Our technicians now and then have to work at a server that has no screen of its own. They stand in a narrow aisle, often with one hand busy. We need a rackmount console drawer: a screen, a keyboard and a pointing device that take up one rack unit, pull out for use and stow behind a closed rack door. One person mounts it. It serves one server or KVM switch through the combined VGA and USB cable that we already stock, and takes our standard mains cord. The racks have still air at the front, and we don't want another fan. We will buy 2,000 a year.

| Subject | Target or limit |
|---|---|
| Rack | EIA-310, 1U: 44.45 mm high, 482.6 mm panel, hole columns 465.1 mm apart, 450 mm opening |
| Rack depth | posts 500 to 700 mm apart over their outer faces; body no deeper than the shallowest rack |
| Door | 45 mm in front of the front posts |
| Mass | at most 13 kg |
| Picture | 1280 x 1024, diagonal at least 380 mm |
| Screen in use | opens at least 95°, clear of the rack's front; stays at any angle |
| Effort to raise the screen | at most 35 N |
| Push on the top of the fully open screen | 30 N |
| Hands leaning on the open drawer's front edge | 100 N |
| Stowed drawer | holds against a 150 N pull; released with at most 15 N |
| Mains | 100 to 240 V, C14 inlet, at most 20 W |
| Signal | DE-15 plug, 4-40 screws 25 mm apart |
| Air | 0 to 35 °C |
| Earth | at most 0.1 ohm to the metal case, drawer and screen |
| Works cost | at most €300; tooling at most €25,000 |

The designer's answer:

**Sharing out one rack unit**

I take 42.5 mm of the 44.45 mm height. The drawer's floor starts 0.8 mm up, the keyboard deck lies at 13, the key tops at 15, and the shut lid fills 17.5 to 42.5.

Across the 450 mm opening, each side needs 3.4 mm for a rear mounting sleeve, 1.5 for the side rail and 19.5 for a ball slide. That makes the body 448.8 mm wide and leaves a 400 mm tray under a 394 mm lid.

From the rear, 60 mm of depth goes to a fixed box, 33 to a folded cable arm and the rest to the tray.

The lid is 390 mm wide inside. A 19-inch 5:4 picture is 377 mm wide, which leaves 6.5 mm a side for its frame and fixings. A 17-inch module, 358.5 mm wide, fits with brackets.

**What the open drawer does to the rack**

The moving part weighs about 8 kg. Fully out, 100 N of hands act 455 mm in front of the posts and 78 N of drawer, with its lid shut, about 270 mm in front: 67 N m. On the front ears alone, with outer holes 31.75 mm apart, that would pull about 1,050 N on each upper screw. So the unit also needs the rear posts.

**The main choices**

| Question | Chosen | Rejected, and why |
|---|---|---|
| Moving parts | one tray with a lid | keyboard and screen on separate slides: two 35 mm slides can't stack in 42.5 mm, and four side by side leave 361 mm of the 439 between the rails |
| Slides | over-travel, 457 mm | three-quarter extension: a 432 mm slide gives about 324 mm, but even a 95° lid needs 383 to clear the rack |
| Power supply | in the fixed box | in the drawer: it is 28 mm high, and there are 10 mm under the deck |
| Holding the lid | friction and torsion coils | friction alone: about 42 N to lift |
| Structure | folded steel sheet | aluminium castings: their dies would use up the tooling budget |

**Reaching the rear posts**

A shallow sleeve is welded outside each side rail, and a 2 x 28.4 mm strip slides in it. With posts 700 mm apart, 169.5 mm of strip stays inside. At 500 mm the rear reaction is 67 N m / 0.5 m = 134 N. Even put on one strip at the longest reach, it gives 134 x 254.5 / 269 = 127 MPa, under the 140 that DC01 can be counted on for. The slide screws are countersunk flush, so the strip passes over them.

**A lid that stays where it is left**

The lid weighs about 4 kg, centred 180 mm from its hinge: 7 N m. Two coils of 2.3 mm wire, slack when it is open, give 2.3 N m when it is shut. At most 4.8 N m is left over the swing.

Each hinge clamps its arm between two greased bronze washers and is set to 3 N m. That takes about 1,500 N: 2 faces x 0.15 x 1,500 N x 6.6 mm. Eight disc springs keep up the clamp as the washers wear. Lifting takes (6 + 4.8) / 0.376 m = 29 N at the handle.

The lid opens to 105°, where each arm's tail meets a boss with a lever of 21 mm about the axis. A 30 N push at the top puts 30 x 380 / 2 / 21 = 271 N on each.

**Leads that follow the stroke**

Two 265 mm links fold flat behind the tray. Fully out, their end pivots are 472 mm apart against 530 when straight, so the elbow always folds back the same way. Short pins leave each end pivot's axis free for the leads, which then hardly move there. Only 12 V, video, USB and an earth bond cross the arm. The screen's leads run along the hinge axis and twist.

**A lock for one thumb**

A 5 mm pin in the lid springs into a groove on the left rail. A slider on the lid's front draws it back 7 mm. The spring then gives 0.41 N/mm x 20.8 mm = 8.5 N. The pin overlaps the groove's front wall by 3.3 mm. A 150 N pull bends it most at a clip groove between its bushes: 150 x 6.35 x (35.3 / 56) / 6.28 = 96 MPa. A 25° ramp lets it latch when the drawer is pushed home.

**Pieces and how they are made**

At 2,000 a year, punching and bending need no special press tools. The tray is 1.2 mm sheet; box, covers, deck and lid are 1 mm. Making all of these 1.5 mm would add about 2 kg and break the mass limit.

| Piece | Material | Process and what it asks |
|---|---|---|
| Side rails, box, covers, tray, deck, lid shell, bezel | steel DC01, 1 to 1.5 mm | punch, bend, powder coat; corner reliefs, masked threads and earth points |
| Sleeves, rear rails | DC01, 1 and 2 mm | laser, bend, coat |
| Arm links, clevises | DC01, 1.2 mm | laser, bend, drill pivots in line, zinc |
| Hinge arms and posts, lock guide | S355, 3 and 4 mm | laser; arms and guide bent |
| Hinge shafts | 42CrMo4 | turn, mill flats, harden, grind |
| Lid coils | spring steel | coil; room to wind tighter |
| Handle; strike | S235 | bend; saw and mill |
| Lock pin | 11SMnPb30 | turn; standard clip grooves |
| Lock slider; menu keys | ABS; silicone | mould; draft on the slider |
| Boards | FR4 | etch and solder |

**What I buy**

Slides, screen, keyboard, touchpad, 25 W supply, inlet, switch, socket, washers, disc springs and screws are catalogue parts. The slides are rated at 40 kg and have a lock-out that holds the drawer while someone types.

**Order of assembly**

1. Weld the rails to the box and the sleeves to the rails, coat, and press in studs and standoffs.
2. Fit the mains parts, port board and supply, then slides and strike.
3. Build the hinges, then the lid around them.
4. Fit main board and lid to the tray. The hinge posts' screws go in now, because the slides cover them later.
5. Screw the tray to the slides; add keyboard and deck.
6. Fit the arm, tie the leads to it, and close the rear cover. The rear rails go in last.

**Check against the brief**

| Target | Verdict |
|---|---|
| Rack | met: 42.5 mm high, 448.8 mm wide, standard ears; paint and welding must keep within the 1.2 mm left |
| Rack depth | met: 450 to 790 mm; body 475 mm behind the front posts' face, over switch and jack screws |
| Door | met: handle ends 38.5 mm in front of the posts |
| Mass | estimated 11.7 kg; to be weighed |
| Mounting by one person | the rear rails, screwed in first, guide the sleeves; to be tried |
| Picture | met: 433 mm, 1280 x 1024 |
| Opening | met: 105°, 12 mm clear of the rack |
| Stays at any angle | 6 N m against 4.8; to be tested |
| Effort to raise | 29 N worked; to be tested |
| Push on open screen | 271 N per stop; to be tested |
| Leaning hands | 73 N m about the slides' front ends, against 95 for their rated 40 kg spread evenly; sag to be tested |
| Stowed pull and release | pin at 96 MPa, spring 8.5 N; lid joints and friction to be tested |
| Mains | C14, 100 to 240 V; 15 W expected from a 25 W supply; to be tested |
| Signal | plug and screws met: DE-15 socket with 4-40 jack screws 25 mm apart; for the port board I still need the stocked cable's USB pinout |
| Air | vent slots in the lid's sides; to be tested |
| Earth | bonds along the arm and through the hinge; to be tested |
| Cost | not costed; works cost and tooling, with two moulds, need quotes before release; served by folded sheet, bought modules, and links, clevises and rear rails that fit both places |

These weak spots remain:

- Equipment higher up that stands more than 12 mm proud limits the lid's opening; at 95° it still has 457 - 383 = 74 mm, and the door leaves only 45.
- Washer wear of 0.1 mm takes about 200 N off the clamp and leaves 5.2 N m of friction, so the hinge nuts may need resetting. At 0.15 mm the lid starts to sink; a wear test must show how soon, and whether it needs stronger coils.
- The lock holds on the left only, and its slider is about 107 mm from the handle, a wide reach for one hand. It must move nearer unless a trial shows that one hand can work both.
- Apart from the touchpad's rim, nothing is sealed against dust.
- To remove the unit, both cords must be pulled at the rear and the ear screws undone.

design.py (build123d, millimetres) builds the pieces and their assembly, and ends with product, the parts list, where each made piece names the folder of its shop programs. Its other words: bodies: what moves as one, the first standing still; joins: how the copies of a body hold; joints: a tree, each at 0 in the pose drawn; after: joints that move first; holds_by: the pair that keeps a setting, or hand, or load; stops: copies that meet at the end of a range; loops: pins that close a linkage; springs: their two ends; cables: drawn only; order: each copy with the way it comes from, and how far; show: about six seconds of the product at work; stands: false if it is held, hung or bolted down; mounted: what a wall, door or bench holds; comes_out: pulls right out; in_place: wound, tied or threaded where it sits; carries: the load of its use; yearly: how many are made in a year; spec: the ratings, loads, sizes and flows of such a product; tools: tool points with their payload. Part 1 of 2:

FILE: design.py
"""1U rackmount LCD console drawer. The rear panel lies on y = 0 and the drawer pulls out toward +y."""
import math
from itertools import pairwise

from build123d import *


# Frame, which stays in the rack
DEPTH, HEIGHT, HALF = 471, 42.5, 221
MID = HEIGHT / 2
T, TRAY_T, RAIL_T, HINGE_T = 1, 1.2, 1.5, 3  # sheet gauges, each bent at a radius of one thickness
WEB = HALF - RAIL_T  # inner face of a side rail
BAY, FLOOR = 199, 201  # inner edges of a rail's upper and lower flange
EAR_SPAN, RACK_SPAN, RACK_PITCH = 482.6, 465.1, 15.875  # EIA-310, 1U
SLEEVE_Y, SLEEVE_H = (24, 396), 31
SLEEVE_T = 3.4
REAR_RAIL_Y, REAR_RAIL_H, REAR_RAIL_T, RACK_RANGE = (18, 444), 28.4, 2, 341  # pushed home; for racks 450 to 790 deep
BOX_DEPTH, BOX_END = 60, 74  # the cable arm's loop has the room beyond the end wall
COVER_END, COVER_SCREW_X, COVER_SCREW_Z = 91, (-177, -5, 173), 35.5
COVER_FOOT = (191, 48)  # screwed to the floor on both sides
INLET_X, SWITCH_X, MAINS_Z = -177, -146.5, 18.5
INLET_CUT, SWITCH_CUT = (27.5, 20), (6.8, 19.2)  # IEC 60320 C14 snap-in inlet; slim rocker switch
EARTH_X, EARTH_Z = -121, 16.5
PCB_T, STANDOFF_H, STANDOFF_D = 1.6, 4, 4.2
PORT_X, PORT_Z, JACK_PITCH = -77.5, STANDOFF_H + PCB_T + 6.25, 25  # DE-15 socket
PORT_CUT, PORT_SHELL, PORT_INSERT = (20.5, 11.4), (16.33, 7.9), (15.5, 7.1)  # IEC 60807-3 size E, socket mounted from behind
PORT_PIN, PORT_PITCH = 4.315, (2.29, 1.98)  # contact 1, seen from outside
PORT_BOARD, PORT_HOLES = (64, 48), [(x, y) for x in (-27, 27) for y in (8, 43)]
PORT_LUG_Y = 4.94  # the socket's board locks
PORT_PLUGS = {"supply": (24, 23), "video": (-20, 20), "power": (-20, 31)}
SUPPLY_AT, SUPPLY, SUPPLY_HOLES = (30, 30), (78, 51, 28), (-27.5, 27.5)
INSULATOR = (82, 53, 2)
FUSE_AT, FUSE_HOLDER, FUSE_HOLES = (-168, 51), (28, 12, 12), (-8, 8)
COVER_STUD_AT, LID_STUD_AT = (-175, 48), (-92, 8)  # protective earth
SLIDE_FRONT, SLIDE_L, SLIDE_H, STROKE = 437, 432, 35, 457  # the open lid stands clear of the rack
SLIDE_W = 19.5  # side space: a 19.1 slide takes 19.1 to 19.9
SLIDE_THREAD = 5
RAIL_SCREW_Y, TRAY_SCREW_Y = (400, 214, 112), (425, 265, 170)
STRIKE, STRIKE_SCREW_Y, STRIKE_BEVEL = (38.8, 30, 6), 450, 14
RAMP, RAMP_ANGLE, STRIKE_GROOVE = 4.2, 25, (6, 4.6)

# Drawer
TRAY_HALF, TRAY_Z, TRAY_WALL = WEB - SLIDE_W, 0.8, 39.5
TRAY_BACK, TRAY_FRONT = 93, 467.5
TRAY_FLOOR = TRAY_Z + TRAY_T
BOSS_H, BOSS_D = 10, 6
DECK_Z, DECK_BACK = TRAY_FLOOR + BOSS_H + T, 153
DECK_BOSSES = [(x, y) for x in (-186, 186) for y in (190, 320, 380)] + [(20, 228), (-30, 400), (110, 390)]
STRIP_END, TAB_END, TAB_X, STRIP_SCREW_Y = 114.5, 143, (133, 188), 107.5
KEY, KEYS_X, KEYS_Y, ARROW_DROP = 17.8, 169.1, 243, 9  # key pitch, and the corner of the Esc key
KEY_ROWS = [[19 / 16] * 16, [1] * 13 + [2] + [1] * 4, [1.5] + [1] * 12 + [1.5] + [1] * 4,
            [1.75] + [1] * 11 + [2.25] + [1] * 4, [2.25] + [1] * 10 + [1.75] + [1] * 5, [1] * 4 + [6] + [1] * 7 + [2]]
KEYBOARD_HOLES = [(x, y) for x in (-160, 160) for y in (250, 340)]
ARROWS_FROM = 13  # keys from here on stand forward in the last row
PAD_AT, PAD, PAD_BUTTON = (50, 419), (76, 60), 17
PAD_T, PAD_PLATE, PAD_HOLES = 4, (108, 66), [(x, y) for x in (-49, 49) for y in (-28, 28)]
LAMP_X, LAMP_Y, LAMP_D = (-114, -130, -146), 222, 3
MAIN_AT, MAIN_BOARD = (-100, 195), (150, 70)
MAIN_HOLES = [(x, y) for x in (-70, 58) for y in (-30, 30)]
MAIN_PLUGS = {"power": (-58, -30.5), "video": (-42, -30.5), "menu": (71, -24), "panel": (71, 0), "backlight": (70.5, 25),
              "keyboard": (20, 30.5), "touchpad": (45, 30.5)}
DECK_SPANS = [(-TRAY_HALF, -170), (-130, 126), (150, TRAY_HALF)]  # of its rear flange; the leads pass between

# Cable arm: two like channels, each one flange higher than the piece that it rests on.
# Its leads cross the end pivots between short pins, so the stroke doesn't pull on them, and turn round the elbow in a free loop.
ARM_X, LINK_L, LINK_H, LINK_W, LINK_GAP, LINK_Z, PIVOT_D = -125, 265, 26, 12, 3, 7.5, 4
LINK_STEP, LINK_WEB, TIE_X, BUNDLE_D = TRAY_T + 0.2, (35, LINK_L - 15), (45, 195), 8
ARM_Y = (BOX_DEPTH + TRAY_BACK) / 2
PIVOT_OFF = (LINK_GAP + LINK_W) / 2
CLEVIS_REACH, CLEVIS_X, CLEVIS_HOLES = ARM_Y - PIVOT_OFF - BOX_DEPTH, (5, 31), (11, 25)
PIVOT_HOLE, PIVOT_GRIP, PIVOT_GROOVE_D, PIVOT_CLIP_T = 4.1, TRAY_T + LINK_STEP + 0.1, 3.2, 0.6
GROMMET_X, GROMMET_D, GROMMET_BORE = (-133, -136), 20, 15  # the leads' plugs pass
P_CLIP_T, P_CLIP_SCREW, P_CLIP_POST_D = 1.2, 12, 7.1
LID_LEADS_D, LID_CLIP_X, LANE_X = 7, (75, 113), 138  # these leads twist along the hinge axis, then run down beside the heel

# Lid: its pieces are drawn shut, about the hinge axis
HINGE_Y, HINGE_Z, OPEN = 128, 33, 105
LID_HALF, LID_THICK, BAR_HALF, PLATE_HALF, PLATE_H = 197, 25, 210, 212.5, 41
TOP = HEIGHT - HINGE_Z
LOW = TOP - LID_THICK
FRONT, BAR = DEPTH - HINGE_Y, 322
NOTCH_X, NOTCH_Y, CHEEK_Y, TAIL, HEEL = (132, 189), 18, 13, -11.5, -19
SCREEN_Y, SCREEN, LCD = 175, (340, 272), (358.5, 296.5, 11)
LCD_HOLES, LCD_HOLE_Z, LCD_BOSS_X, LCD_BOSS_Y = (-90, 90), 5, 185, (-108, 108)
SIDE_SCREW_Y, SIDE_SCREW_Z, VENT_Y, VENT_PITCH, VENT_COUNT = (42, 178, 308), -6.5, 222, 6.5, 20
MENU_Y, MENU_X, MENU_LAMP_X, MENU_KEY_D = 4, (30, 10, -10, -30), -48, 11
MENU_BOARD, MENU_HOLES, MENU_H = (132, 20), (-60, 60), 4
HANDLE_SPAN, HANDLE_H, HANDLE_BAR, HANDLE_R, HANDLE_Z = 130, 37, (8, 18), 13, -5
BACKING_HALF, WING_X, WING_Y = 145, (175, 193), 285
BUMPER_X, BUMPER_H = 193, HINGE_Z + LOW - DECK_Z
PIN_D, PIN_L, PIN_Y, NOSE_R, THROW = 5, 69, 332.5, 2, 7
PIN_NOSE = -BAR_HALF - THROW - 0.5
KNOB_X, KNOB, KNOB_H = -179, (6.6, 14.4), 4.8
LUG_X, LUG_T, CLIP_T, GROOVE_D = -185.5, 3, 0.7, 4
SLIDER_X, SLIDER_T, LUG_REACH = (-11, 13), 1.5, FRONT - T - 0.6 - PIN_Y
CLIP_X = (LUG_X - LUG_T / 2 - 0.1 - CLIP_T, LUG_X + LUG_T / 2 + 0.1)
GUIDE_X, GUIDE_W, GUIDE_T = (-207.5, -151), 13, 3
GUIDE_SCREW_X = (-185, -161)
BUSH_D, BUSH_L, BUSH_FLANGE = 7, 4, (11, 1)
SPRING_D, SPRING_WIRE, SPRING_COILS, SPRING_FREE = 7, 0.6, 12, 42
SPRING_X = (CLIP_X[1] + CLIP_T, GUIDE_X[1] - GUIDE_T - BUSH_FLANGE[1])

# Friction hinge, from inside out: nut, disc springs, sleeve in its coil, post, washer, arm, washer, head of the shaft
# The lid's weight gives 7 N m. Shut, the two coils bear 2.3 of it; each hinge is greased, and its nut set to 3 N m of friction.
POST_T, POST_BOSS_D, POST_BOSS_L = 4, 8, 15
WASHER_T, HUB_D, JOURNAL_D, THREAD_D, FLATS = 1.5, 16, 10, 8, 6.5
HINGE_ARM_X = LID_HALF - 5
POST_X = HINGE_ARM_X - HINGE_T - WASHER_T  # outer faces of arm and post
HEAD_T, JOURNAL_L, JOURNAL_PLAY, SHAFT_PLAIN, SHAFT_L = 2, 5.1, 0.06, 44, 57
ARBOR_D, ARBOR_L = 10, 29
DISCS, DISC_T = 8, 0.95  # four nested pairs in series: 2000 N over 1 mm of travel
COIL_R, COIL_WIRE, COIL_PITCH, COIL_ANGLE, COIL_FREE = 7, 2.3, 2.45, 3725, 3
COIL_LEG, COIL_SLOPE, COIL_REACH, COIL_TIP, COIL_BEND = 36, 8, 10.5, 10, 4.6  # the leg lies in the tray's rear wall, the tip in the arm's tail
COIL_SLOT, COIL_SWING = (11.6, 5.8), (150, 284)  # the tip swings through the post: radius and width, first and last angle
COIL_L = COIL_PITCH * COIL_ANGLE / 360
COIL_X = HINGE_ARM_X - COIL_TIP - COIL_L
STOP_AT, REAR_BOSS = (-21, -6), (-24.5, -21.5)  # the front boss is the stop, given as the open arm meets it
HINGE_SCREW_X, HINGE_SCREW_Y = (142.5, 183.5), 25

X, Y, Z = Vector(1, 0, 0), Vector(0, 1, 0), Vector(0, 0, 1)
UP, DOWN = (Align.CENTER, Align.CENTER, Align.MIN), (Align.CENTER, Align.CENTER, Align.MAX)
SIDES = (-1, 1)
SINKS = {3: (5.2, 3.8), 4: (6.2, 4.5)}  # undercut flat heads for sheet: rim and hole


def seat(x, y, z, way):
    """A place on a face, its z axis pointing out of the face."""
    return Plane((x, y, z), x_dir=Y if way.X else X, z_dir=way).location


def rail_seats(side):
    return [seat(side * HALF, y, MID, side * X) for y in RAIL_SCREW_Y]


def clevis_seats(y, z, way):
    return [seat(ARM_X + x, y, z + LINK_H / 2, way) for x in CLEVIS_HOLES]


LID = Location((0, HINGE_Y, HINGE_Z), (OPEN, 0, 0))
STOP = Vector(0, *STOP_AT).rotate(Axis.X, OPEN)
POST_BOSSES = [(STOP.Y, STOP.Z), REAR_BOSS]
COIL_START = Vector(COIL_X, HINGE_Y, HINGE_Z) + Vector(0, -COIL_LEG, COIL_R).rotate(Axis.X, COIL_SLOPE)
COIL_END = Vector(HINGE_ARM_X, COIL_REACH, COIL_R).rotate(Axis.X, COIL_SLOPE - COIL_ANGLE - OPEN)  # on the lid
COIL_SEATS = [seat(s * COIL_X, TRAY_BACK, COIL_START.Z + 0.3, -Y) for s in SIDES]
STRIKE_SEAT, STRIKE_PIN = seat(-HALF, STRIKE_SCREW_Y, MID, -X), (MID - HINGE_Z, HINGE_Y + PIN_Y - STRIKE_SCREW_Y)
COVER_SEATS = [seat(x, 0, COVER_SCREW_Z, -Y) for x in COVER_SCREW_X]
FOOT_SEATS = [seat(s * COVER_FOOT[0], COVER_FOOT[1], 0, -Z) for s in SIDES]
SUPPLY_SEATS = [seat(SUPPLY_AT[0] + x, SUPPLY_AT[1], 0, -Z) for x in SUPPLY_HOLES]
FUSE_SEATS = [seat(FUSE_AT[0] + x, FUSE_AT[1], 0, -Z) for x in FUSE_HOLES]
PORT_POSTS = [Pos(PORT_X + x, T + y) for x, y in PORT_HOLES]
MAIN_POSTS = [Pos(MAIN_AT[0] + x, MAIN_AT[1] + y, TRAY_Z) for x, y in MAIN_HOLES]
TRAY_SEATS = [seat(s * (TRAY_HALF - TRAY_T), y, MID, -s * X) for s in SIDES for y in TRAY_SCREW_Y]
POST_SEATS = [seat(s * TRAY_HALF, HINGE_Y + y, HINGE_Z + z, s * X) for s in SIDES for y, z in POST_BOSSES]
KEYBOARD_SEATS = [seat(x, y, TRAY_Z, -Z) for x, y in KEYBOARD_HOLES]
DECK_SEATS = [seat(x, y, TRAY_Z, -Z) for x, y in DECK_BOSSES]
LIP_SEATS = [seat(x, TRAY_FRONT + T, 7, Y) for x in (-170, 0, 170)]
STRIP_SEATS = [seat(x, STRIP_SCREW_Y, HEIGHT, Z) for x in (-TAB_X[0], 0, TAB_X[0])]
BOX_CLEVIS_SEATS = clevis_seats(BOX_DEPTH, LINK_Z - LINK_STEP, Y)
TRAY_CLEVIS_SEATS = clevis_seats(TRAY_BACK, LINK_Z, -Y)
GROMMETS = [seat(GROMMET_X[0], BOX_DEPTH, MID, Y), seat(GROMMET_X[1], TRAY_BACK, MID, -Y)]
# The inlet's earth and the drawer's bond in the box, then the two bonds in the tray
EARTH_STUDS = [Location(at, turn) for at, turn in (((-160, 33, 0), 180), ((-120, 12, 0), 140), ((-174, 146, TRAY_Z), -30), ((143, 200, TRAY_Z), -90))]
ARM_CLIPS = [Pos(-136, 40, BOSS_H), Location((-148, 119, TRAY_Z + BOSS_H), 200)]
FLOOR_CLIP = Pos(LANE_X, DECK_BACK + 10, TRAY_FLOOR)
CLIP_POSTS = [place * Pos(P_CLIP_SCREW, 0, -BOSS_H) for place in ARM_CLIPS]
CLIP_STUD = FLOOR_CLIP * Pos(P_CLIP_SCREW, 0, -TRAY_T)
ARM_SEATS = [seat(s * LID_HALF, y, SIDE_SCREW_Z, s * X) for s in SIDES for y in SIDE_SCREW_Y[:2]]
SIDE_SEATS = [seat(s * LID_HALF, SIDE_SCREW_Y[2], SIDE_SCREW_Z, s * X) for s in SIDES]
HEEL_SEATS = [seat(s * 103, TAIL + 6.55, TOP, Z) for s in SIDES]
HINGE_SEATS = [seat(s * x, HINGE_SCREW_Y, TOP, Z) for s in SIDES for x in HINGE_SCREW_X]
GUIDE_SEATS = [seat(x, PIN_Y, LOW, -Z) for x in GUIDE_SCREW_X]
HANDLE_SEATS = [seat(s * HANDLE_SPAN / 2, FRONT - T - RAIL_T, HANDLE_Z, -Y) for s in SIDES]
LCD_SIDES = [Location((s * LCD[0] / 2, SCREEN_Y, LOW + T), (0, 0, 90 - 90 * s)) for s in SIDES]
LCD_SEATS = [seat(T, y, LCD_HOLE_Z, X) for y in LCD_HOLES]
LCD_FEET = [Pos(LCD_BOSS_X - LCD[0] / 2, y) for y in LCD_BOSS_Y]


def fold(plane, corners, t, *spans, r=None):
    """Add sheet that is folded round its outer corners (anticlockwise), over spans along the third axis."""
    outer = [Vector(*corner) for corner in corners]
    ways = [(b - a).normalized() for a, b in pairwise(outer)]
    inner = [p + (a + b).rotate(Axis.Z, 90) * t / (1 + a.dot(b)) for p, a, b in zip(outer, ways[:1] + ways, ways + ways[-1:])]
    with BuildSketch(mode=Mode.PRIVATE) as section:
        Polygon(*outer, *inner[::-1], align=None)
        for points, radius in ((inner, r or t), (outer, (r or t) + t)):
            fillet([section.vertices().sort_by_distance(p)[0] for p in points[1:-1]], radius)
    along = Vector(*map(abs, plane.z_dir))
    for start, end in spans:
        extrude(Pos(along * start) * (plane * section.face()), amount=abs(end - start), dir=along * (end - start))


def block(xs, ys, zs, mode=Mode.ADD):
    """Add or cut a box between its limits."""
    with Locations(tuple(sum(span) / 2 for span in (xs, ys, zs))):
        Box(*(abs(a - b) for a, b in (xs, ys, zs)), mode=mode)


def holes(seats, d, depth=2.5):
    with Locations(*seats):
        Hole(d / 2, depth)


def countersinks(seats, size=3):
    rim, hole = SINKS[size]
    with Locations(*seats):
        CounterSinkHole(hole / 2, rim / 2, depth=2, counter_sink_angle=90)


def collars(seats, under, t):
    """Extruded collars, tapped M3, in the sheet that lies so far under the seats."""
    with Locations(*[place * Pos(Z=-under) for place in seats]):
        Cylinder((3 + t) / 2, t + 1.1, align=DOWN)
        Cylinder(3 / 2, t + 1.1, align=DOWN, mode=Mode.SUBTRACT)


def d_shape(width, height):
    """Outline of a D-sub shell, wide side up; the width is taken over its round corners."""
    r = height / 3.1
    with BuildSketch() as shape:
        Trapezoid(width + 2 * r * (1 / math.tan(math.radians(40)) - 1), height, 80, rotation=180)
        fillet(shape.vertices(), r)
    return shape.sketch


def vents():
    with BuildSketch(Plane.YZ) as slots:
        with Locations((VENT_Y, 1.5)), GridLocations(VENT_PITCH, 0, VENT_COUNT, 1):
            SlotOverall(7, 2.5, rotation=90)
    extrude(slots.sketch, amount=LID_HALF, both=True, mode=Mode.SUBTRACT)


def key_field(margin):
    with BuildSketch() as field:
        back, front, step = KEYS_Y, KEYS_Y + len(KEY_ROWS) * KEY, KEYS_X - ARROWS_FROM * KEY
        Polygon((-KEYS_X, back), (KEYS_X, back), (KEYS_X, front), (step, front), (step, front + ARROW_DROP), (-KEYS_X, front + ARROW_DROP), align=None)
        offset(amount=margin, kind=Kind.INTERSECTION)
    return field.sketch


# Frame

def make_right_rail():
    end, ear = DEPTH - 2 * RAIL_T - 2.5, WEB + 2 * RAIL_T + 1
    with BuildPart() as rail:
        fold(Plane.XZ, [(FLOOR, 0), (HALF, 0), (HALF, HEIGHT), (BAY, HEIGHT)], RAIL_T, (T, end))
        block((BAY, BAR_HALF + 1), (HINGE_Y + BAR - 1, DEPTH), (MID, HEIGHT), Mode.SUBTRACT)  # room for the lid's bar
        fold(Plane.XY, [(ear, DEPTH), (WEB, DEPTH), (WEB, end)], RAIL_T, (2 * RAIL_T + 1, HEIGHT - 2 * RAIL_T - 1))
        with BuildSketch(Plane.XZ.offset(-DEPTH)) as face:
            with Locations((ear, MID)):
                Rectangle(EAR_SPAN / 2 - ear, HEIGHT, align=(Align.MIN, Align.CENTER))
            fillet(face.vertices().group_by(Axis.X)[-1], 3)
            with Locations((RACK_SPAN / 2, MID)), GridLocations(0, RACK_PITCH, 1, 3):
                SlotOverall(10, 6.5, mode=Mode.SUBTRACT)
        extrude(amount=RAIL_T)
        countersinks(rail_seats(1), 4)
    return rail.part


def make_left_rail():
    with BuildPart() as rail:
        add(make_right_rail().mirror(Plane.YZ))
        countersinks([STRIKE_SEAT])
    return rail.part


def make_sleeve():
    """A shallow channel on the side rail, whose face lies on x = 0."""
    high = SLEEVE_H / 2
    with BuildPart() as sleeve:
        fold(Plane.XZ, [(0, -high), (SLEEVE_T, -high), (SLEEVE_T, high), (0, high)], T, SLEEVE_Y, r=T / 2)
        holes([seat(SLEEVE_T, y, 0, X) for y in RAIL_SCREW_Y[1:]], 8)
    return sleeve.part


def make_rear_rail():
    """Slides in the sleeve; its ear is screwed to the rack's rear post (EIA-310)."""
    (back, tip), inner = REAR_RAIL_Y, (SLEEVE_T - T - REAR_RAIL_T) / 2
    with BuildPart() as rail:
        fold(Plane.XY, [(inner, SLEEVE_Y[0]), (inner, back), (EAR_SPAN / 2 - HALF, back)], REAR_RAIL_T, (-MID, MID))
        block((inner, inner + REAR_RAIL_T), (SLEEVE_Y[0], tip), (-REAR_RAIL_H / 2, REAR_RAIL_H / 2))
        fillet(rail.edges().filter_by(Axis.Y).group_by(Axis.X)[-1] + rail.edges().filter_by(Axis.X).group_by(Axis.Y)[-1], 3)
        holes([seat(RACK_SPAN / 2 - HALF, back, i * RACK_PITCH, -Y) for i in (-1, 0, 1)], 6.5)
    return rail.part


def make_rear_box():
    with BuildPart() as box:
        fold(Plane.YZ, [(0, HEIGHT), (0, 0), (BOX_DEPTH, 0), (BOX_DEPTH, HEIGHT - T)], T, (-FLOOR, FLOOR))
        block((-HALF, HALF), (0, T), (3 * T, HEIGHT))
        for s in SIDES:
            block((s * (FLOOR + 1.5), s * HALF), (0, T), (0, MID))  # closes the rail's end
        for xs in ((-FLOOR, 3 - BAY), (BOX_END - 3 * T, FLOOR)):  # the cover's side passes; the arm's loop enters
            block(xs, (BOX_DEPTH - 4 * T, BOX_DEPTH), (0, HEIGHT), Mode.SUBTRACT)
        fold(Plane.XY, [(BOX_END, 3 * T), (BOX_END, BOX_DEPTH), (BOX_END - 3 * T, BOX_DEPTH)], T, (4 * T, HEIGHT - T))
        fillet([e for group in box.edges().filter_by(Axis.Y).group_by(lambda e: abs(e.center().X))[-1:] for e in group], 3)
        with BuildSketch(Plane.XZ):
            for x, cut in ((INLET_X, INLET_CUT), (SWITCH_X, SWITCH_CUT)):
                with Locations((x, MAINS_Z)):
                    Rectangle(*cut)
            with Locations((PORT_X, PORT_Z)):
                add(d_shape(*PORT_CUT))
                with GridLocations(JACK_PITCH, 0, 2, 1):
                    Circle(3 / 2)
            with Locations((EARTH_X, EARTH_Z)):
                Circle(5.4 / 2)
        extrude(amount=-T, mode=Mode.SUBTRACT)
        holes([post * Pos(Z=T) for post in PORT_POSTS], STANDOFF_D)
        holes(EARTH_STUDS[:2], 4)
        holes(CLIP_POSTS[:1], P_CLIP_POST_D)
        holes(GROMMETS[:1], GROMMET_D)
        countersinks(COVER_SEATS + FOOT_SEATS + SUPPLY_SEATS + FUSE_SEATS)
        collars(BOX_CLEVIS_SEATS, 0, T)
    return box.part

def make_rear_cover():
    half, (x, y) = BAY - 0.5, COVER_FOOT
    with BuildPart() as cover:
        fold(Plane.YZ, [(COVER_END, HEIGHT - 5.5), (COVER_END, HEIGHT), (T, HEIGHT), (T, COVER_SCREW_Z - 5)], T, (2 * T - half, half - 2 * T))
        fold(Plane.XZ, [(half, 5 * T), (half, HEIGHT), (-half, HEIGHT), (-half, 5 * T)], T, (3 * T, COVER_END - 2 * T))
        for s in SIDES:
            fold(Plane.XZ, [(s * (x - 5.5), T), (s * half, T), (s * half, 5 * T)][::s], T, (y - 8, y + 8))
        collars(COVER_SEATS + FOOT_SEATS, T, T)
    return cover.part


def make_insulator():
    """Lies under the supply, whose screws then enter the 2 mm that it allows."""
    with BuildPart() as sheet:
        with BuildSketch():
            RectangleRounded(*INSULATOR)
        extrude(amount=T)
        holes([(x, 0) for x in SUPPLY_HOLES], 3.4)
    return sheet.part


def make_strike():
    """The lock pin rides up its greased ramp and drops into the groove, which runs upward for a lid that is ajar.
    The screw lies on the z axis; the rail's flanges key the bevelled ends."""
    width, length, thick = STRIKE
    with BuildPart() as strike:
        with BuildSketch(Plane.XZ.offset(STRIKE_SCREW_Y - DEPTH)):
            with Locations((0, thick / 2)):
                Trapezoid(width, thick, 90 - STRIKE_BEVEL, rotation=180)
        extrude(amount=length)
        top = strike.faces().sort_by()[-1]
        chamfer(top.edges().sort_by(Axis.Y)[-1], RAMP / math.tan(math.radians(RAMP_ANGLE)), RAMP, reference=top)
        with BuildSketch(Plane.XY.offset(thick)):
            with Locations(Vector(*STRIKE_PIN) - X * width / 2):
                SlotCenterToCenter(width, STRIKE_GROOVE[0])
        extrude(amount=-STRIKE_GROOVE[1], mode=Mode.SUBTRACT)
        holes([(0, 0)], 3, thick)
    return strike.part


def make_port_board():
    with BuildPart() as board:
        with BuildSketch():
            RectangleRounded(*PORT_BOARD, 1, align=(Align.CENTER, Align.MIN))
        extrude(amount=PCB_T)
        holes(PORT_HOLES + [(s * JACK_PITCH / 2, PORT_LUG_Y) for s in SIDES], 3.2)
    return board.part


# Drawer

def make_tray():
    wall_end, inner = HINGE_Y + BAR - 1.5, TRAY_HALF - 3 * TRAY_T
    with BuildPart() as tray:
        fold(Plane.XZ, [(-TRAY_HALF, TRAY_WALL), (-TRAY_HALF, TRAY_Z), (TRAY_HALF, TRAY_Z), (TRAY_HALF, TRAY_WALL)], TRAY_T,
             (TRAY_BACK + 3 * TRAY_T, TRAY_FRONT - 3 * TRAY_T))
        block((-HALF, HALF), (wall_end, DEPTH), (HINGE_Z + LOW - 1, HEIGHT), Mode.SUBTRACT)  # room for the shut lid's bar
        fold(Plane.YZ, [(STRIP_END - 1.5, HEIGHT - T), (TRAY_BACK, HEIGHT - T), (TRAY_BACK, TRAY_Z), (TRAY_FRONT, TRAY_Z), (TRAY_FRONT, DECK_Z - 2 * T)],
             TRAY_T, (-inner, inner))
        countersinks(TRAY_SEATS + POST_SEATS, 4)
        countersinks(DECK_SEATS + KEYBOARD_SEATS)
        holes(MAIN_POSTS + [place * Pos(Z=-T) for place in LIP_SEATS], STANDOFF_D)
        holes(EARTH_STUDS[2:] + [CLIP_STUD], 4)
        holes(CLIP_POSTS[1:], P_CLIP_POST_D)
        holes(COIL_SEATS, 3)
        holes(GROMMETS[1:], GROMMET_D)
        collars(STRIP_SEATS, T, TRAY_T)
        collars(TRAY_CLEVIS_SEATS, 0, TRAY_T)
    return tray.part


def make_deck():
    half = TRAY_HALF - TRAY_T - 0.3
    with BuildPart() as deck:
        fold(Plane.YZ, [(TRAY_FRONT + T, TRAY_Z + 0.7), (TRAY_FRONT + T, DECK_Z), (DECK_BACK + 4, DECK_Z)], T, (-half, half))
        fold(Plane.YZ, [(DECK_BACK + 4, DECK_Z), (DECK_BACK, DECK_Z), (DECK_BACK, TRAY_FLOOR + 1)], T, *[(max(a, -half), min(b, half)) for a, b in DECK_SPANS])
        with BuildSketch(Plane.XY.offset(DECK_Z)):
            add(key_field(0.3))
            with Locations(PAD_AT):
                Rectangle(PAD[0] + 0.6, PAD[1] + 0.6)
            with Locations(*[(x, LAMP_Y) for x in LAMP_X]):
                Circle(LAMP_D / 2)
        extrude(amount=-T, mode=Mode.SUBTRACT)
        countersinks(LIP_SEATS)
    return deck.part


def make_pad_plate():
    """Carries the touchpad."""
    with BuildPart() as plate:
        with BuildSketch():
            RectangleRounded(*PAD_PLATE, 3)
        extrude(amount=RAIL_T)
        holes(PAD_HOLES, 3.6)
    return plate.part


def make_hinge_cover():
    half, back = BAY - 1, TRAY_BACK - T
    with BuildPart() as cover:
        fold(Plane.YZ, [(STRIP_END, HEIGHT), (back, HEIGHT), (back, HEIGHT - 5.5)], T, (-half, half))
        fold(Plane.YZ, [(TAB_END, HEIGHT - 5.5), (TAB_END, HEIGHT), (STRIP_END, HEIGHT)], T, TAB_X, (-TAB_X[1], -TAB_X[0]))
        countersinks(STRIP_SEATS)
    return cover.part


def make_main_board():
    with BuildPart() as board:
        with BuildSketch():
            RectangleRounded(*MAIN_BOARD, 1)
        extrude(amount=PCB_T)
        holes(MAIN_HOLES, 3.2)
    return board.part


def make_arm_link():
    """Its end pivot lies on the z axis; the elbow's eye reaches across to the other link."""
    web, r = LINK_W / 2, LINK_W / 2
    with BuildPart() as link:
        fold(Plane.YZ, [(-r, 0), (web, 0), (web, LINK_H), (-r, LINK_H)], TRAY_T, LINK_WEB)
        with BuildSketch(Plane.XY, Plane.XY.offset(LINK_H - TRAY_T)) as eyes:
            with Locations((0, -r)):
                Rectangle(LINK_L, LINK_W - 3 * TRAY_T, align=Align.MIN)
            Circle(r)
            with Locations((LINK_L, (PIVOT_OFF - 1) / 2)):
                SlotCenterToCenter(PIVOT_OFF + 1, 10, rotation=90)
            with Locations((0, 0), (LINK_L, PIVOT_OFF)):
                Circle(PIVOT_HOLE / 2, mode=Mode.SUBTRACT)
        extrude(amount=TRAY_T)
        with BuildSketch(Plane.XZ.offset(-web)):
            with Locations(*[(x, LINK_H / 2 + s * (BUNDLE_D + 1) / 2) for x in TIE_X for s in SIDES]):
                Rectangle(5, 2)
        extrude(amount=TRAY_T, mode=Mode.SUBTRACT)
    return link.part


def make_arm_clevis():
    """Its back lies on y = 0, beside the leads, and its eyes on x = 0."""
    r = 4.5
    with BuildPart() as clevis:
        fold(Plane.YZ, [(CLEVIS_REACH + r, LINK_H), (0, LINK_H), (0, 0), (CLEVIS_REACH + r, 0)], TRAY_T, CLEVIS_X)
        with BuildSketch(Plane.XY, Plane.XY.offset(LINK_H - TRAY_T)):
            with Locations((CLEVIS_X[0], CLEVIS_REACH)):
                SlotCenterToCenter(2 * CLEVIS_X[0], 2 * r)
        extrude(amount=TRAY_T)
        holes([(0, CLEVIS_REACH, 0)], PIVOT_HOLE, LINK_H)
        holes([Pos(-ARM_X) * place for place in clevis_seats(TRAY_T, 0, Y)], 3.4)
    return clevis.part


# Hinges

def make_hinge_post():
    """A plate about the hinge axis; two bosses welded into it carry the lid's moment to the tray's side wall."""
    with BuildPart() as post:
        with BuildSketch(Plane.YZ):
            Polygon((0, 0), REAR_BOSS, (STOP.Y - 0.5, STOP.Z), (8, -6), align=None)
            offset(amount=HUB_D / 2)
            SlotArc(Edge.make_circle(COIL_SLOT[0], Plane.XY, *COIL_SWING), COIL_SLOT[1], mode=Mode.SUBTRACT)
            with Locations(*POST_BOSSES):
                Circle(POST_BOSS_D / 2 + 0.05, mode=Mode.SUBTRACT)
        extrude(amount=POST_T / 2, both=True)
        with BuildSketch(Plane.YZ):
            Circle(THREAD_D / 2 + 0.05)
            Rectangle(FLATS + 0.1, HUB_D, mode=Mode.INTERSECT)
        extrude(amount=POST_T, both=True, mode=Mode.SUBTRACT)
    return post.part


def make_right_hinge_arm():
    """Runs up inside the lid to two side screws; its tail meets the stop."""
    under, r, start, end, tip = TOP - T, HUB_D / 2 + 1, NOTCH_Y + 0.5, 54, SIDE_SCREW_Y[1] + 6
    high, low, (tail, heel) = under - 2.5 * HINGE_T, LOW + 2, (STOP_AT[0], STOP_AT[1] + POST_BOSS_D / 2)
    with BuildPart() as arm:
        fold(Plane.XZ, [(HINGE_ARM_X, low), (HINGE_ARM_X, under), (NOTCH_X[0] + 3, under)], HINGE_T, (start, end))
        with BuildSketch(Plane.YZ.offset(HINGE_ARM_X)):
            Polygon((0, r), (tail - 4, heel + 5), (tail - 4, heel), (tail + 5, heel), (0, -r), (r, low), (end, low),
                    (tip, SIDE_SCREW_Z - 5), (tip, SIDE_SCREW_Z + 5), (end, high), (start, high), align=None)
            Circle(r)
            Circle(JOURNAL_D / 2, mode=Mode.SUBTRACT)
        extrude(amount=-HINGE_T)
        holes([seat(HINGE_ARM_X, y, SIDE_SCREW_Z, X) for y in SIDE_SCREW_Y[:2]], 4.5, HINGE_T)  # DIN 929 weld nuts
        holes([seat(*COIL_END, X)], COIL_WIRE + 0.2, HINGE_T)
        holes([(x, HINGE_SCREW_Y, under) for x in HINGE_SCREW_X], 3, HINGE_T)
    return arm.part


def make_left_hinge_arm():
    return mirror(make_right_hinge_arm(), Plane.YZ)


def make_hinge_shaft():
    """The head bears on z = 0; the flats key the M8 end to the post."""
    with BuildPart() as shaft:
        Cylinder(HUB_D / 2, HEAD_T, align=DOWN)
        Cylinder((JOURNAL_D - JOURNAL_PLAY) / 2, JOURNAL_L, align=UP)
        Cylinder(THREAD_D / 2, SHAFT_L, align=UP)
        chamfer(shaft.edges().sort_by(Axis.Z)[-1], 0.8)
        for s in SIDES:
            block((s * FLATS / 2, s * HUB_D), (-HUB_D, HUB_D), (JOURNAL_L, SHAFT_L), Mode.SUBTRACT)
    return shaft.part


def make_left_lid_spring():
    """Wound about z, as it sits with the lid open; shutting the lid winds it tighter."""
    with BuildPart() as spring:
        with BuildLine():
            coil = Helix(COIL_PITCH, COIL_L, COIL_R)
            leg = Line((COIL_R, -COIL_LEG), coil @ 0)
            corner = coil @ 1 + Y.rotate(Axis.Z, COIL_ANGLE) * COIL_REACH
            FilletPolyline(coil @ 1, corner, corner + Z * COIL_TIP, radius=COIL_BEND)
        with BuildSketch(Plane(leg @ 0, z_dir=Y)):
            Circle(COIL_WIRE / 2)
        sweep()
    return spring.part


def make_right_lid_spring():
    return mirror(make_left_lid_spring(), Plane.XY)


# Lid

def make_lid_shell():
    side, skin = LID_HALF - T, (TOP - T, TOP)
    with BuildPart() as shell:
        fold(Plane.XZ, [(side, LOW + 3.5), (side, TOP), (-side, TOP), (-side, LOW + 3.5)], T, (CHEEK_Y, BAR - 1.5))
        block((-NOTCH_X[1], NOTCH_X[1]), (0, NOTCH_Y), skin, Mode.SUBTRACT)
        block((-NOTCH_X[0], NOTCH_X[0]), (TAIL, NOTCH_Y), skin)
        block((2.5 * T - side, side - 2.5 * T), (BAR - 1.5, BAR), skin)
        fold(Plane.YZ, [(FRONT, TOP - 2.5 * T), (FRONT, TOP), (BAR, TOP)], T, (-BAR_HALF, BAR_HALF))
        block((-PLATE_HALF, PLATE_HALF), (FRONT - T, FRONT), (TOP - PLATE_H, TOP - 2.5 * T))
        fillet(shell.edges().filter_by(Axis.Y).group_by(Axis.Z)[0], 3)
        with Locations((KNOB_X + THROW / 2, FRONT, HANDLE_Z)):
            Box(KNOB[0] + THROW, 2 * T, KNOB[1] + 0.6, mode=Mode.SUBTRACT)
        vents()
        holes(HANDLE_SEATS, 4.5)
        holes(ARM_SEATS, 3.6)
        countersinks(HINGE_SEATS + HEEL_SEATS)
        collars(SIDE_SEATS, T, T)
    return shell.part


def make_bezel():
    heel = [(TAIL + 10.6, TOP - T), (TAIL, TOP - T), (HEEL, LOW), (NOTCH_Y + 1, LOW)]
    with BuildPart() as bezel:
        for half, top, span in ((LID_HALF, TOP, (NOTCH_Y + 1, BAR - 1.5)), (BAR_HALF, TOP - T, (BAR, FRONT - 2 * T))):  # the shell bears on the bar's ends
            fold(Plane.XZ, [(-half, top), (-half, LOW), (half, LOW), (half, top)], T, span)
        block((2.5 * T - LID_HALF, LID_HALF - 2.5 * T), (BAR - 1.5, BAR), (LOW, LOW + T))
        with BuildSketch(Plane.YZ.offset(LID_HALF - T), Plane.YZ.offset(-LID_HALF)) as cheek:
            with Locations((NOTCH_Y + 1, TOP)):
                Rectangle(NOTCH_Y - TAIL, LID_THICK - 3 * T, align=Align.MAX)
            fillet(cheek.vertices().group_by(Axis.X)[0], 6)
        extrude(amount=T)
        wall = (Vector(*heel[1]) + (Vector(*heel[2]) - Vector(*heel[1])).normalized() * 2.5 * T)
        fold(Plane.YZ, [(wall.X, wall.Y)] + heel[2:], T, (-NOTCH_X[0], NOTCH_X[0]))
        fold(Plane.YZ, heel, T, *[(place.position.X - 10, place.position.X + 10) for place in HEEL_SEATS])
        with BuildSketch(Plane.XY.offset(LOW)):
            with Locations((0, SCREEN_Y)):
                Rectangle(*SCREEN)
            with Locations(*[(x, MENU_Y) for x in MENU_X]):
                Circle(MENU_KEY_D / 2 + 0.25)
            with Locations((MENU_LAMP_X, MENU_Y)):
                Circle(LAMP_D / 2)
        extrude(amount=T, mode=Mode.SUBTRACT)
        vents()
        holes([seat(-BAR_HALF, PIN_Y, 0, -X)], PIN_D + 1.5)
        countersinks(ARM_SEATS + SIDE_SEATS + GUIDE_SEATS)
        collars(HEEL_SEATS, T, T)
    return bezel.part


def make_lcd_bracket():
    """Lies against the screen's side on x = 0."""
    with BuildPart() as bracket:
        fold(Plane.XZ, [(9, BOSS_H + T), (0, BOSS_H + T), (0, 1)], T, (LCD_BOSS_Y[0] - 7, LCD_BOSS_Y[1] + 7))
        holes(LCD_SEATS + [foot * Pos(Z=BOSS_H + T) for foot in LCD_FEET], 3.4)
    return bracket.part


def make_handle():
    x, y = HANDLE_SPAN / 2, HANDLE_H - HANDLE_BAR[0] / 2
    with BuildPart() as handle:
        with BuildLine():
            FilletPolyline((-x, 0), (-x, y), (x, y), (x, 0), radius=HANDLE_R)
        with BuildSketch(Plane.XZ):
            with Locations((-x, 0)):
                RectangleRounded(*HANDLE_BAR, 3.5)
        sweep()
        holes([seat(s * x, 0, 0, -Y) for s in SIDES], 4, 11)
    return handle.part


def make_handle_backing():
    """Spreads the handle's load along the front plate and the back; its wings bridge the reliefs at the bar's ends."""
    (inner, outer), back, front = WING_X, BAR + 1, FRONT - T - 3 * RAIL_T
    with BuildPart() as backing:
        fold(Plane.YZ, [(FRONT - T, LOW + 2), (FRONT - T, TOP - T), (back, TOP - T)], RAIL_T, (-BACKING_HALF, BACKING_HALF))
        with BuildSketch(Plane.XY.offset(TOP - T)) as wings:
            Polygon((BACKING_HALF, back), (inner, back), (inner, WING_Y), (outer, WING_Y), (outer, front), (BACKING_HALF, front), align=None)
            fillet(wings.vertices().sort_by(Axis.X)[2:], 3)
            mirror(about=Plane.YZ)
        extrude(amount=-RAIL_T)
        holes(HANDLE_SEATS, 4.5)
    return backing.part


def make_lock_guide():
    with BuildPart() as guide:
        fold(Plane.XZ, [(GUIDE_X[0], 6), (GUIDE_X[0], LOW + T), (GUIDE_X[1], LOW + T), (GUIDE_X[1], 6)], GUIDE_T, (-GUIDE_W / 2, GUIDE_W / 2))
        holes([seat(x, 0, 0, X) for x in GUIDE_X], BUSH_D, GUIDE_T)
        holes([(x, 0, LOW + T) for x in GUIDE_SCREW_X], 3, GUIDE_T)
    return guide.part


def make_lock_pin():
    """The nose lies on z = 0."""
    with BuildPart() as pin:
        Cylinder(PIN_D / 2, PIN_L, align=UP)
        fillet(pin.edges().sort_by(Axis.Z)[0], NOSE_R)
        chamfer(pin.edges().sort_by(Axis.Z)[-1], 0.5)
        with Locations(*[(0, 0, x - PIN_NOSE - 0.02) for x in CLIP_X]):
            add(make_ring(GROOVE_D, PIN_D + 1, CLIP_T + 0.04), mode=Mode.SUBTRACT)  # DIN 6799 grooves
    return pin.part


def make_lock_slider():
    """The plate's face lies on z = 0 under the knob; the lug rides on the pin between two clips."""
    with BuildPart() as slider:
        block(SLIDER_X, (HANDLE_Z - 4.5, KNOB[1] / 2 + 1.7), (-SLIDER_T, 0))
        with BuildSketch():
            RectangleRounded(*KNOB, 1)
        extrude(amount=KNOB_H, taper=2)
        fillet(slider.edges().group_by(Axis.Z)[-1], 0.8)
        with BuildSketch(Plane.XY.offset(-SLIDER_T)):
            Rectangle(KNOB[0] - 3, KNOB[1] - 3)
        extrude(amount=KNOB_H, taper=2, mode=Mode.SUBTRACT)
        with BuildSketch(Plane.XY.offset(-SLIDER_T)):
            with Locations((LUG_X - KNOB_X, HANDLE_Z)):
                Rectangle(LUG_T, 9)
        extrude(amount=-LUG_REACH - 3, taper=0.6)
        root = [e for e in slider.edges().filter_by(Axis.Y) if (e.center() - (LUG_X - KNOB_X, HANDLE_Z, -SLIDER_T)).length < LUG_T / 2 + 0.1]
        fillet(root + slider.faces().filter_by(Plane.XY).sort_by()[-2].edges(), 0.5)
        holes([seat(LUG_X - KNOB_X, HANDLE_Z, -LUG_REACH, X)], PIN_D + 0.2)
    return slider.part


def make_lock_spring():
    return make_ring(SPRING_D - 2 * SPRING_WIRE, SPRING_D, SPRING_X[1] - SPRING_X[0])

def make_menu_keypad():
    """Stands on the menu board; each key hangs in a thin web, with a plunger over its switch."""
    with BuildPart() as keypad:
        with BuildSketch():
            RectangleRounded(2 * MENU_X[0] + 20, 18, 2)
        extrude(amount=MENU_H)
        with Locations(*[(x, 0) for x in MENU_X]):
            Cylinder(7.5, MENU_H - 0.7, align=UP, mode=Mode.SUBTRACT)
            with Locations((0, 0, MENU_H)):
                Cylinder(MENU_KEY_D / 2, T + 1, align=UP)
                Cylinder(2, MENU_H - 1.9, align=DOWN)
        fillet(keypad.edges().group_by(Axis.Z)[-1], 0.6)
    return keypad.part


def make_menu_board():
    with BuildPart() as board:
        with BuildSketch():
            RectangleRounded(*MENU_BOARD, 1)
        extrude(amount=PCB_T)
        holes([(x, 0) for x in MENU_HOLES], 3.2)
    return board.part


# Bought parts

def make_ring(bore, outer, height):
    with BuildPart() as ring:
        Cylinder(outer / 2, height, align=UP)
        Hole(bore / 2)
    return ring.part


def cross_recess(z, span, depth):
    with Locations((0, 0, z)):
        Box(span, span / 4, depth, align=DOWN, mode=Mode.SUBTRACT)
        Box(span / 4, span, depth, align=DOWN, mode=Mode.SUBTRACT)


def make_flat_screw(d, length):
    rim, hole = SINKS[d]
    with BuildPart() as screw:
        Cone(hole / 2, rim / 2, (rim - hole) / 2, align=DOWN)
        Cylinder(d / 2, length, align=DOWN)
        cross_recess(0, d - 0.4, 0.7)
    return screw.part


def make_pan_screw(d, length):
    head, high = {3: (5.6, 2.4), 4: (8, 3.1)}[d]
    with BuildPart() as screw:
        Cylinder(head / 2, high, align=UP)
        fillet(screw.edges().sort_by(Axis.Z)[-1], high / 2)
        Cylinder(d / 2, length, align=DOWN)
        cross_recess(high, d, high / 2)
    return screw.part


def make_nut(d, flats, height, crown=0):
    with BuildPart() as nut:
        with BuildSketch():
            RegularPolygon(flats / 2, 6, major_radius=False)
        extrude(amount=height)
        Cylinder(flats / 2 - 0.4, height + crown, align=UP)
        Hole(d / 2)
    return nut.part


def make_clinch_nut(d, shank, body, height):
    with BuildPart() as nut:
        Cylinder(body / 2, height, align=UP)
        Cylinder(shank / 2, 0.9, align=DOWN)
        Hole(d / 2)
    return nut.part


def make_stud(flange=0):
    """A weld stud has a flange; a clinch stud's head lies flush in the sheet and is left out."""
    with BuildPart() as stud:
        Cylinder(2, 10, align=UP)
        if flange:
            Cylinder(2.75, flange, align=UP)
    return stud.part


def make_ring_terminal():
    with BuildPart() as terminal:
        Cylinder(4, 0.75, align=UP)
        block((0, 8), (-1.6, 1.6), (0, 0.75))
        with Locations(seat(7, 0, 2.15, X)):
            Cylinder(2.15, 10, align=UP)
        Hole(4.3 / 2)
    return terminal.part


def make_clip(groove, outer, thick):
    with BuildPart() as clip:
        add(make_ring(groove, outer, thick))
        block((0, outer), (-0.42 * groove, 0.42 * groove), (0, thick), Mode.SUBTRACT)
    return clip.part


def make_pivot_pin():
    with BuildPart() as pin:
        Cylinder(3.5, 1, align=UP)
        Cylinder(PIVOT_D / 2, 4.5, align=DOWN)
        with Locations((0, 0, -PIVOT_GRIP - PIVOT_CLIP_T - 0.02)):
            add(make_ring(PIVOT_GROOVE_D, 5, PIVOT_CLIP_T + 0.04), mode=Mode.SUBTRACT)
    return pin.part


def make_bush():
    with BuildPart() as bush:
        Cylinder(BUSH_FLANGE[0] / 2, BUSH_FLANGE[1], align=UP)
        Cylinder((BUSH_D + 0.05) / 2, BUSH_L, align=DOWN)
        Hole((PIN_D + 0.06) / 2)  # E10, once pressed in
    return bush.part


def make_bumper():
    with BuildPart() as bumper:
        Cone(4.2, 5, BUMPER_H, align=DOWN)
    return bumper.part


def make_light_pipe():
    with BuildPart() as pipe:
        Cylinder(2, 0.6, align=UP)
        fillet(pipe.edges().sort_by(Axis.Z)[-1], 0.5)
        Cylinder((LAMP_D + 0.08) / 2, 3.2, align=DOWN)  # over its crush ribs
    return pipe.part


def make_grommet():
    with BuildPart() as grommet:
        with Locations((0, 0, 1), (0, 0, -2.5)):
            Cylinder(GROMMET_D / 2 + 2.5, 2)
        fillet(grommet.edges(), 0.8)
        Cylinder(GROMMET_D / 2, 1.5, align=DOWN)
        Hole(GROMMET_BORE / 2)
    return grommet.part


def make_p_clip(d):
    """Drawn closed; the leads run along y."""
    with BuildPart() as clip:
        with BuildSketch(Plane.XZ):
            Rectangle(P_CLIP_SCREW + 5, 2 * P_CLIP_T, align=Align.MIN)
            with Locations((0, d / 2 + P_CLIP_T)):
                Circle(d / 2 + P_CLIP_T)
                Circle(d / 2, mode=Mode.SUBTRACT)
        extrude(amount=5, both=True)
        fillet(clip.edges().filter_by(Axis.Z).group_by(Axis.X)[-1], 4)
        holes([(P_CLIP_SCREW, 0)], 4.4)
    return clip.part


def make_cable_tie():
    with BuildPart() as tie:
        with BuildSketch(Plane.YZ):
            with Locations((LINK_W / 2 - (BUNDLE_D + TRAY_T) / 2, LINK_H / 2)):
                RectangleRounded(BUNDLE_D + TRAY_T + 2, BUNDLE_D + 2, 1.4)
                RectangleRounded(BUNDLE_D + TRAY_T, BUNDLE_D, 0.4, mode=Mode.SUBTRACT)
        extrude(amount=1.8, both=True)
    return tie.part


def slide_member(height, web, lips, screws, slots=()):
    """A channel along y; x is measured from the side rail's face."""
    with BuildPart() as member:
        way = math.copysign(1, lips - web)
        corners = [(lips, height / 2), (web, height / 2), (web, -height / 2), (lips, -height / 2)]
        fold(Plane.XZ, corners[::int(way)], RAIL_T, (SLIDE_FRONT - SLIDE_L, SLIDE_FRONT))
        for y in screws:
            with Locations(seat(web, y, 0, way * X)):
                Cylinder(3, SLIDE_THREAD, align=UP)
                Hole(2, SLIDE_THREAD)
        for y, length, width in slots:
            with BuildSketch(Plane.YZ.offset(web)), Locations((y, 0)):
                RectangleRounded(length, width, 2)
            extrude(amount=way * RAIL_T, mode=Mode.SUBTRACT)
    return member.part


def make_slide_outer():
    return slide_member(SLIDE_H, 0, 13, RAIL_SCREW_Y)


def make_slide_middle():
    return slide_member(SLIDE_H - 2 * RAIL_T - 0.2, 6.5, SLIDE_W - 1.5, [], [(407, 20, 10), (344, 18, 10)])  # its caged balls and lock-out catch


def make_slide_inner():
    return slide_member(SLIDE_H - 4 * RAIL_T - 0.4, SLIDE_W, 10, TRAY_SCREW_Y, [(230, 24, 6)] + [(y, 6, 4.5) for y in (390, 319, 304, 203)])


def make_lcd_module():
    with BuildPart() as lcd:
        Box(*LCD, align=UP)
        Box(SCREEN[0] + 2, SCREEN[1] + 2, 0.6, align=UP, mode=Mode.SUBTRACT)
        holes([seat(s * LCD[0] / 2, y, LCD_HOLE_Z, s * X) for s in SIDES for y in LCD_HOLES], 3, 5)
    return lcd.part


def make_keyboard():
    with BuildPart() as keyboard:
        extrude(key_field(4), amount=BOSS_H)
        with BuildSketch(Plane.XY.offset(BOSS_H)):
            for row, widths in enumerate(KEY_ROWS):
                for i, width in enumerate(widths):
                    along = sum(widths[:i]) + width / 2
                    drop = ARROW_DROP if row >= 4 and along > ARROWS_FROM else 0
                    with Locations((KEYS_X - along * KEY, KEYS_Y + (row + 0.5) * KEY + drop / (6 - row))):
                        Rectangle(width * KEY - 1.2, KEY - 1.2 + drop * (5 - row))
        extrude(amount=T + 2, taper=15)
        holes(KEYBOARD_HOLES, 3, 5)
    return keyboard.part


def make_touchpad():
    with BuildPart() as pad:
        Box(PAD[0] + 12, PAD[1] + 12, PAD_T, align=DOWN)
        block((-PAD[0] / 2, PAD[0] / 2), (-PAD[1] / 2, PAD[1] / 2 - PAD_BUTTON - 1), (0, T / 2))
        for s in SIDES:
            block((s * 0.4, s * PAD[0] / 2), (PAD[1] / 2 - PAD_BUTTON, PAD[1] / 2), (0, T + 0.3))
    return pad.part


def make_power_supply():
    length, width, high = SUPPLY
    with BuildPart() as supply:
        Box(*SUPPLY, align=UP)
        block((-length / 2, 14 - length / 2), (-width / 2, width / 2), (15, high), Mode.SUBTRACT)
        with Locations((7 - length / 2, 0, 15)), GridLocations(0, 7.62, 1, 6):
            Box(12, 1.5, 8, align=UP)  # barriers between the five screw terminals
        with Locations((7, 0, high)), GridLocations(8, 8, 6, 4):
            Hole(2.5, 2)
        holes([(x, 0) for x in SUPPLY_HOLES], 3, 5)
    return supply.part


def make_fuse_holder():
    with BuildPart() as holder:
        Box(*FUSE_HOLDER, align=UP)
        fillet(holder.edges().filter_by(Axis.Z), 1.5)
        holes([(x, 0) for x in FUSE_HOLES], 3, 4)
    return holder.part


def make_mains_inlet():
    """IEC 60320 C14; the flange seats on z = 0."""
    w, h = INLET_CUT
    with BuildPart() as inlet:
        with BuildSketch():
            RectangleRounded(31, 24, 2)
        extrude(amount=3)
        Box(w - 0.4, h - 0.4, 16, align=DOWN)
        with BuildSketch(Plane.XY.offset(3)):
            Polygon((-12.2, -8.2), (12.2, -8.2), (12.2, 3.3), (7.3, 8.2), (-7.3, 8.2), (-12.2, 3.3), align=None)
        extrude(amount=-17, mode=Mode.SUBTRACT)
        for x, y, length in ((-7, -2, 12), (7, -2, 12), (0, 2, 15)):
            block((x - 1, x + 1), (y - 2, y + 2), (-14, length - 14))
            block((x - 0.4, x + 0.4), (y - 3.15, y + 3.15), (-24, -16))
        snaps(Plane.XZ, w, 4)
    return inlet.part


def snaps(plane, cut, half_width):
    with BuildSketch(plane) as barbs:
        Polygon((cut / 2 - 0.3, -T - 0.15), (cut / 2 + 0.6, -T - 0.15), (cut / 2 - 0.3, -7), align=None)  # behind the coated panel
        mirror(about=Plane.YZ)
    extrude(barbs.sketch, amount=half_width, both=True)


def make_switch_housing():
    w, h = SWITCH_CUT
    with BuildPart() as housing:
        with BuildSketch():
            RectangleRounded(9.5, 21, 1)
        extrude(amount=2)
        Box(w - 0.3, h - 0.3, 13, align=DOWN)
        snaps(Plane.YZ, h, 2)
        with BuildSketch(Plane.XY.offset(2)):
            SlotOverall(15.5, 5.4, rotation=90)
        extrude(amount=-7, mode=Mode.SUBTRACT)
        with Locations((0, 0, -13)), GridLocations(0, 7, 1, 2):
            Box(4.8, 0.8, 7, align=DOWN)
        holes([seat(0, 0, 1, X)], 1.3, 3.1)
    return housing.part


def make_switch_rocker():
    with BuildPart() as rocker:
        with BuildSketch(Plane.XY.offset(-1)):
            SlotOverall(14, 5, rotation=90)
        extrude(amount=4.5)
        with Locations(seat(0, 0, 22.2, X)):
            Cylinder(20, 6, mode=Mode.SUBTRACT)
        Cylinder(0.6, 6, rotation=(0, 90, 0))
    return rocker.part


def make_port_shell():
    """DE-15 right-angle socket; the flange seats on z = 0, inside the panel."""
    with BuildPart() as shell:
        Box(30.8, 12.5, 10, align=DOWN)
        extrude(d_shape(*PORT_SHELL), amount=6, dir=Z)
        extrude(d_shape(*PORT_INSERT), amount=6, dir=Z, mode=Mode.SUBTRACT)
        holes([(s * JACK_PITCH / 2, 0) for s in SIDES], 2.84, 6)
    return shell.part


def make_port_insert():
    with BuildPart() as insert:
        extrude(d_shape(*PORT_INSERT), amount=6.2, dir=Z)
        holes([(PORT_PIN - (i - (0 if row else 0.5)) * PORT_PITCH[0], row * PORT_PITCH[1], 6.2) for row in (-1, 0, 1) for i in range(5)], 1.1, 5)
    return insert.part


def make_jack_screw():
    with BuildPart() as jack:
        add(make_nut(2.84, 4.75, 4.8))
        Cylinder(2.84 / 2, 5.5, align=DOWN)
        Cylinder(2, 0.8, align=UP)
    return jack.part


# Places of the copies
SLIDES = [Location((s * WEB, 0, MID), (0, 90 + 90 * s, 0)) for s in SIDES]
REAR_LINK = Pos(ARM_X, ARM_Y - PIVOT_OFF, LINK_Z)
FRONT_LINK = Location((ARM_X, ARM_Y + PIVOT_OFF, LINK_Z + LINK_STEP + LINK_H), (180, 0, 0))
SLEEVES = [Location((s * HALF, 0, MID), (0, 90 - 90 * s, 0)) for s in SIDES]
PIVOTS = [(ARM_X, ARM_Y - PIVOT_OFF, LINK_Z - LINK_STEP), (ARM_X + LINK_L, ARM_Y, LINK_Z), (ARM_X, ARM_Y + PIVOT_OFF, LINK_Z)]
PIVOT_SEATS = [place for x, y, z in PIVOTS for place in (seat(x, y, z, -Z), seat(x, y, z + LINK_STEP + LINK_H, Z))]
SHAFTS = [seat(s * (HINGE_ARM_X + WASHER_T), HINGE_Y, HINGE_Z, -s * X) for s in SIDES]
POST_INSIDE = 2 * WASHER_T + HINGE_T + POST_T  # from the shaft's head
DISCS_AT = POST_INSIDE + ARBOR_L
COILS = [Plane((s * COIL_X, HINGE_Y, HINGE_Z), x_dir=Z.rotate(Axis.X, COIL_SLOPE), z_dir=-X).location for s in SIDES]
WELD_STUDS = [seat(*COVER_STUD_AT, HEIGHT - T, -Z), LID * Pos(*LID_STUD_AT, LOW + T)]
# Ring terminals: inlet; supply and cover; both ends of the drawer's bond; the lid's bond in the tray; cover; lid
EARTHS = [EARTH_STUDS[i] * Pos(Z=z) for i, z in ((0, T), (0, T + 4.45), (1, T), (2, TRAY_T), (3, TRAY_T))] + [place * Pos(Z=4.2) for place in WELD_STUDS]
LID_CLIPS = [LID * Location((x, 0, LOW + T + BOSS_H), 90) for x in LID_CLIP_X]  # the first grips, the second only guides
PAD_UNDER = Pos(*PAD_AT, DECK_Z - T - PAD_T)
LAMPS = [Pos(x, LAMP_Y, DECK_Z) for x in LAMP_X] + [LID * seat(MENU_LAMP_X, MENU_Y, LOW, -Z)]
PORT = seat(PORT_X, T, PORT_Z, -Y)
SWITCH = seat(SWITCH_X, 0, MAINS_Z, -Y)
MENU = LID * seat(0, MENU_Y, LOW + T + MENU_H, -Z)
PIN = LID * seat(0, PIN_Y, 0, X)
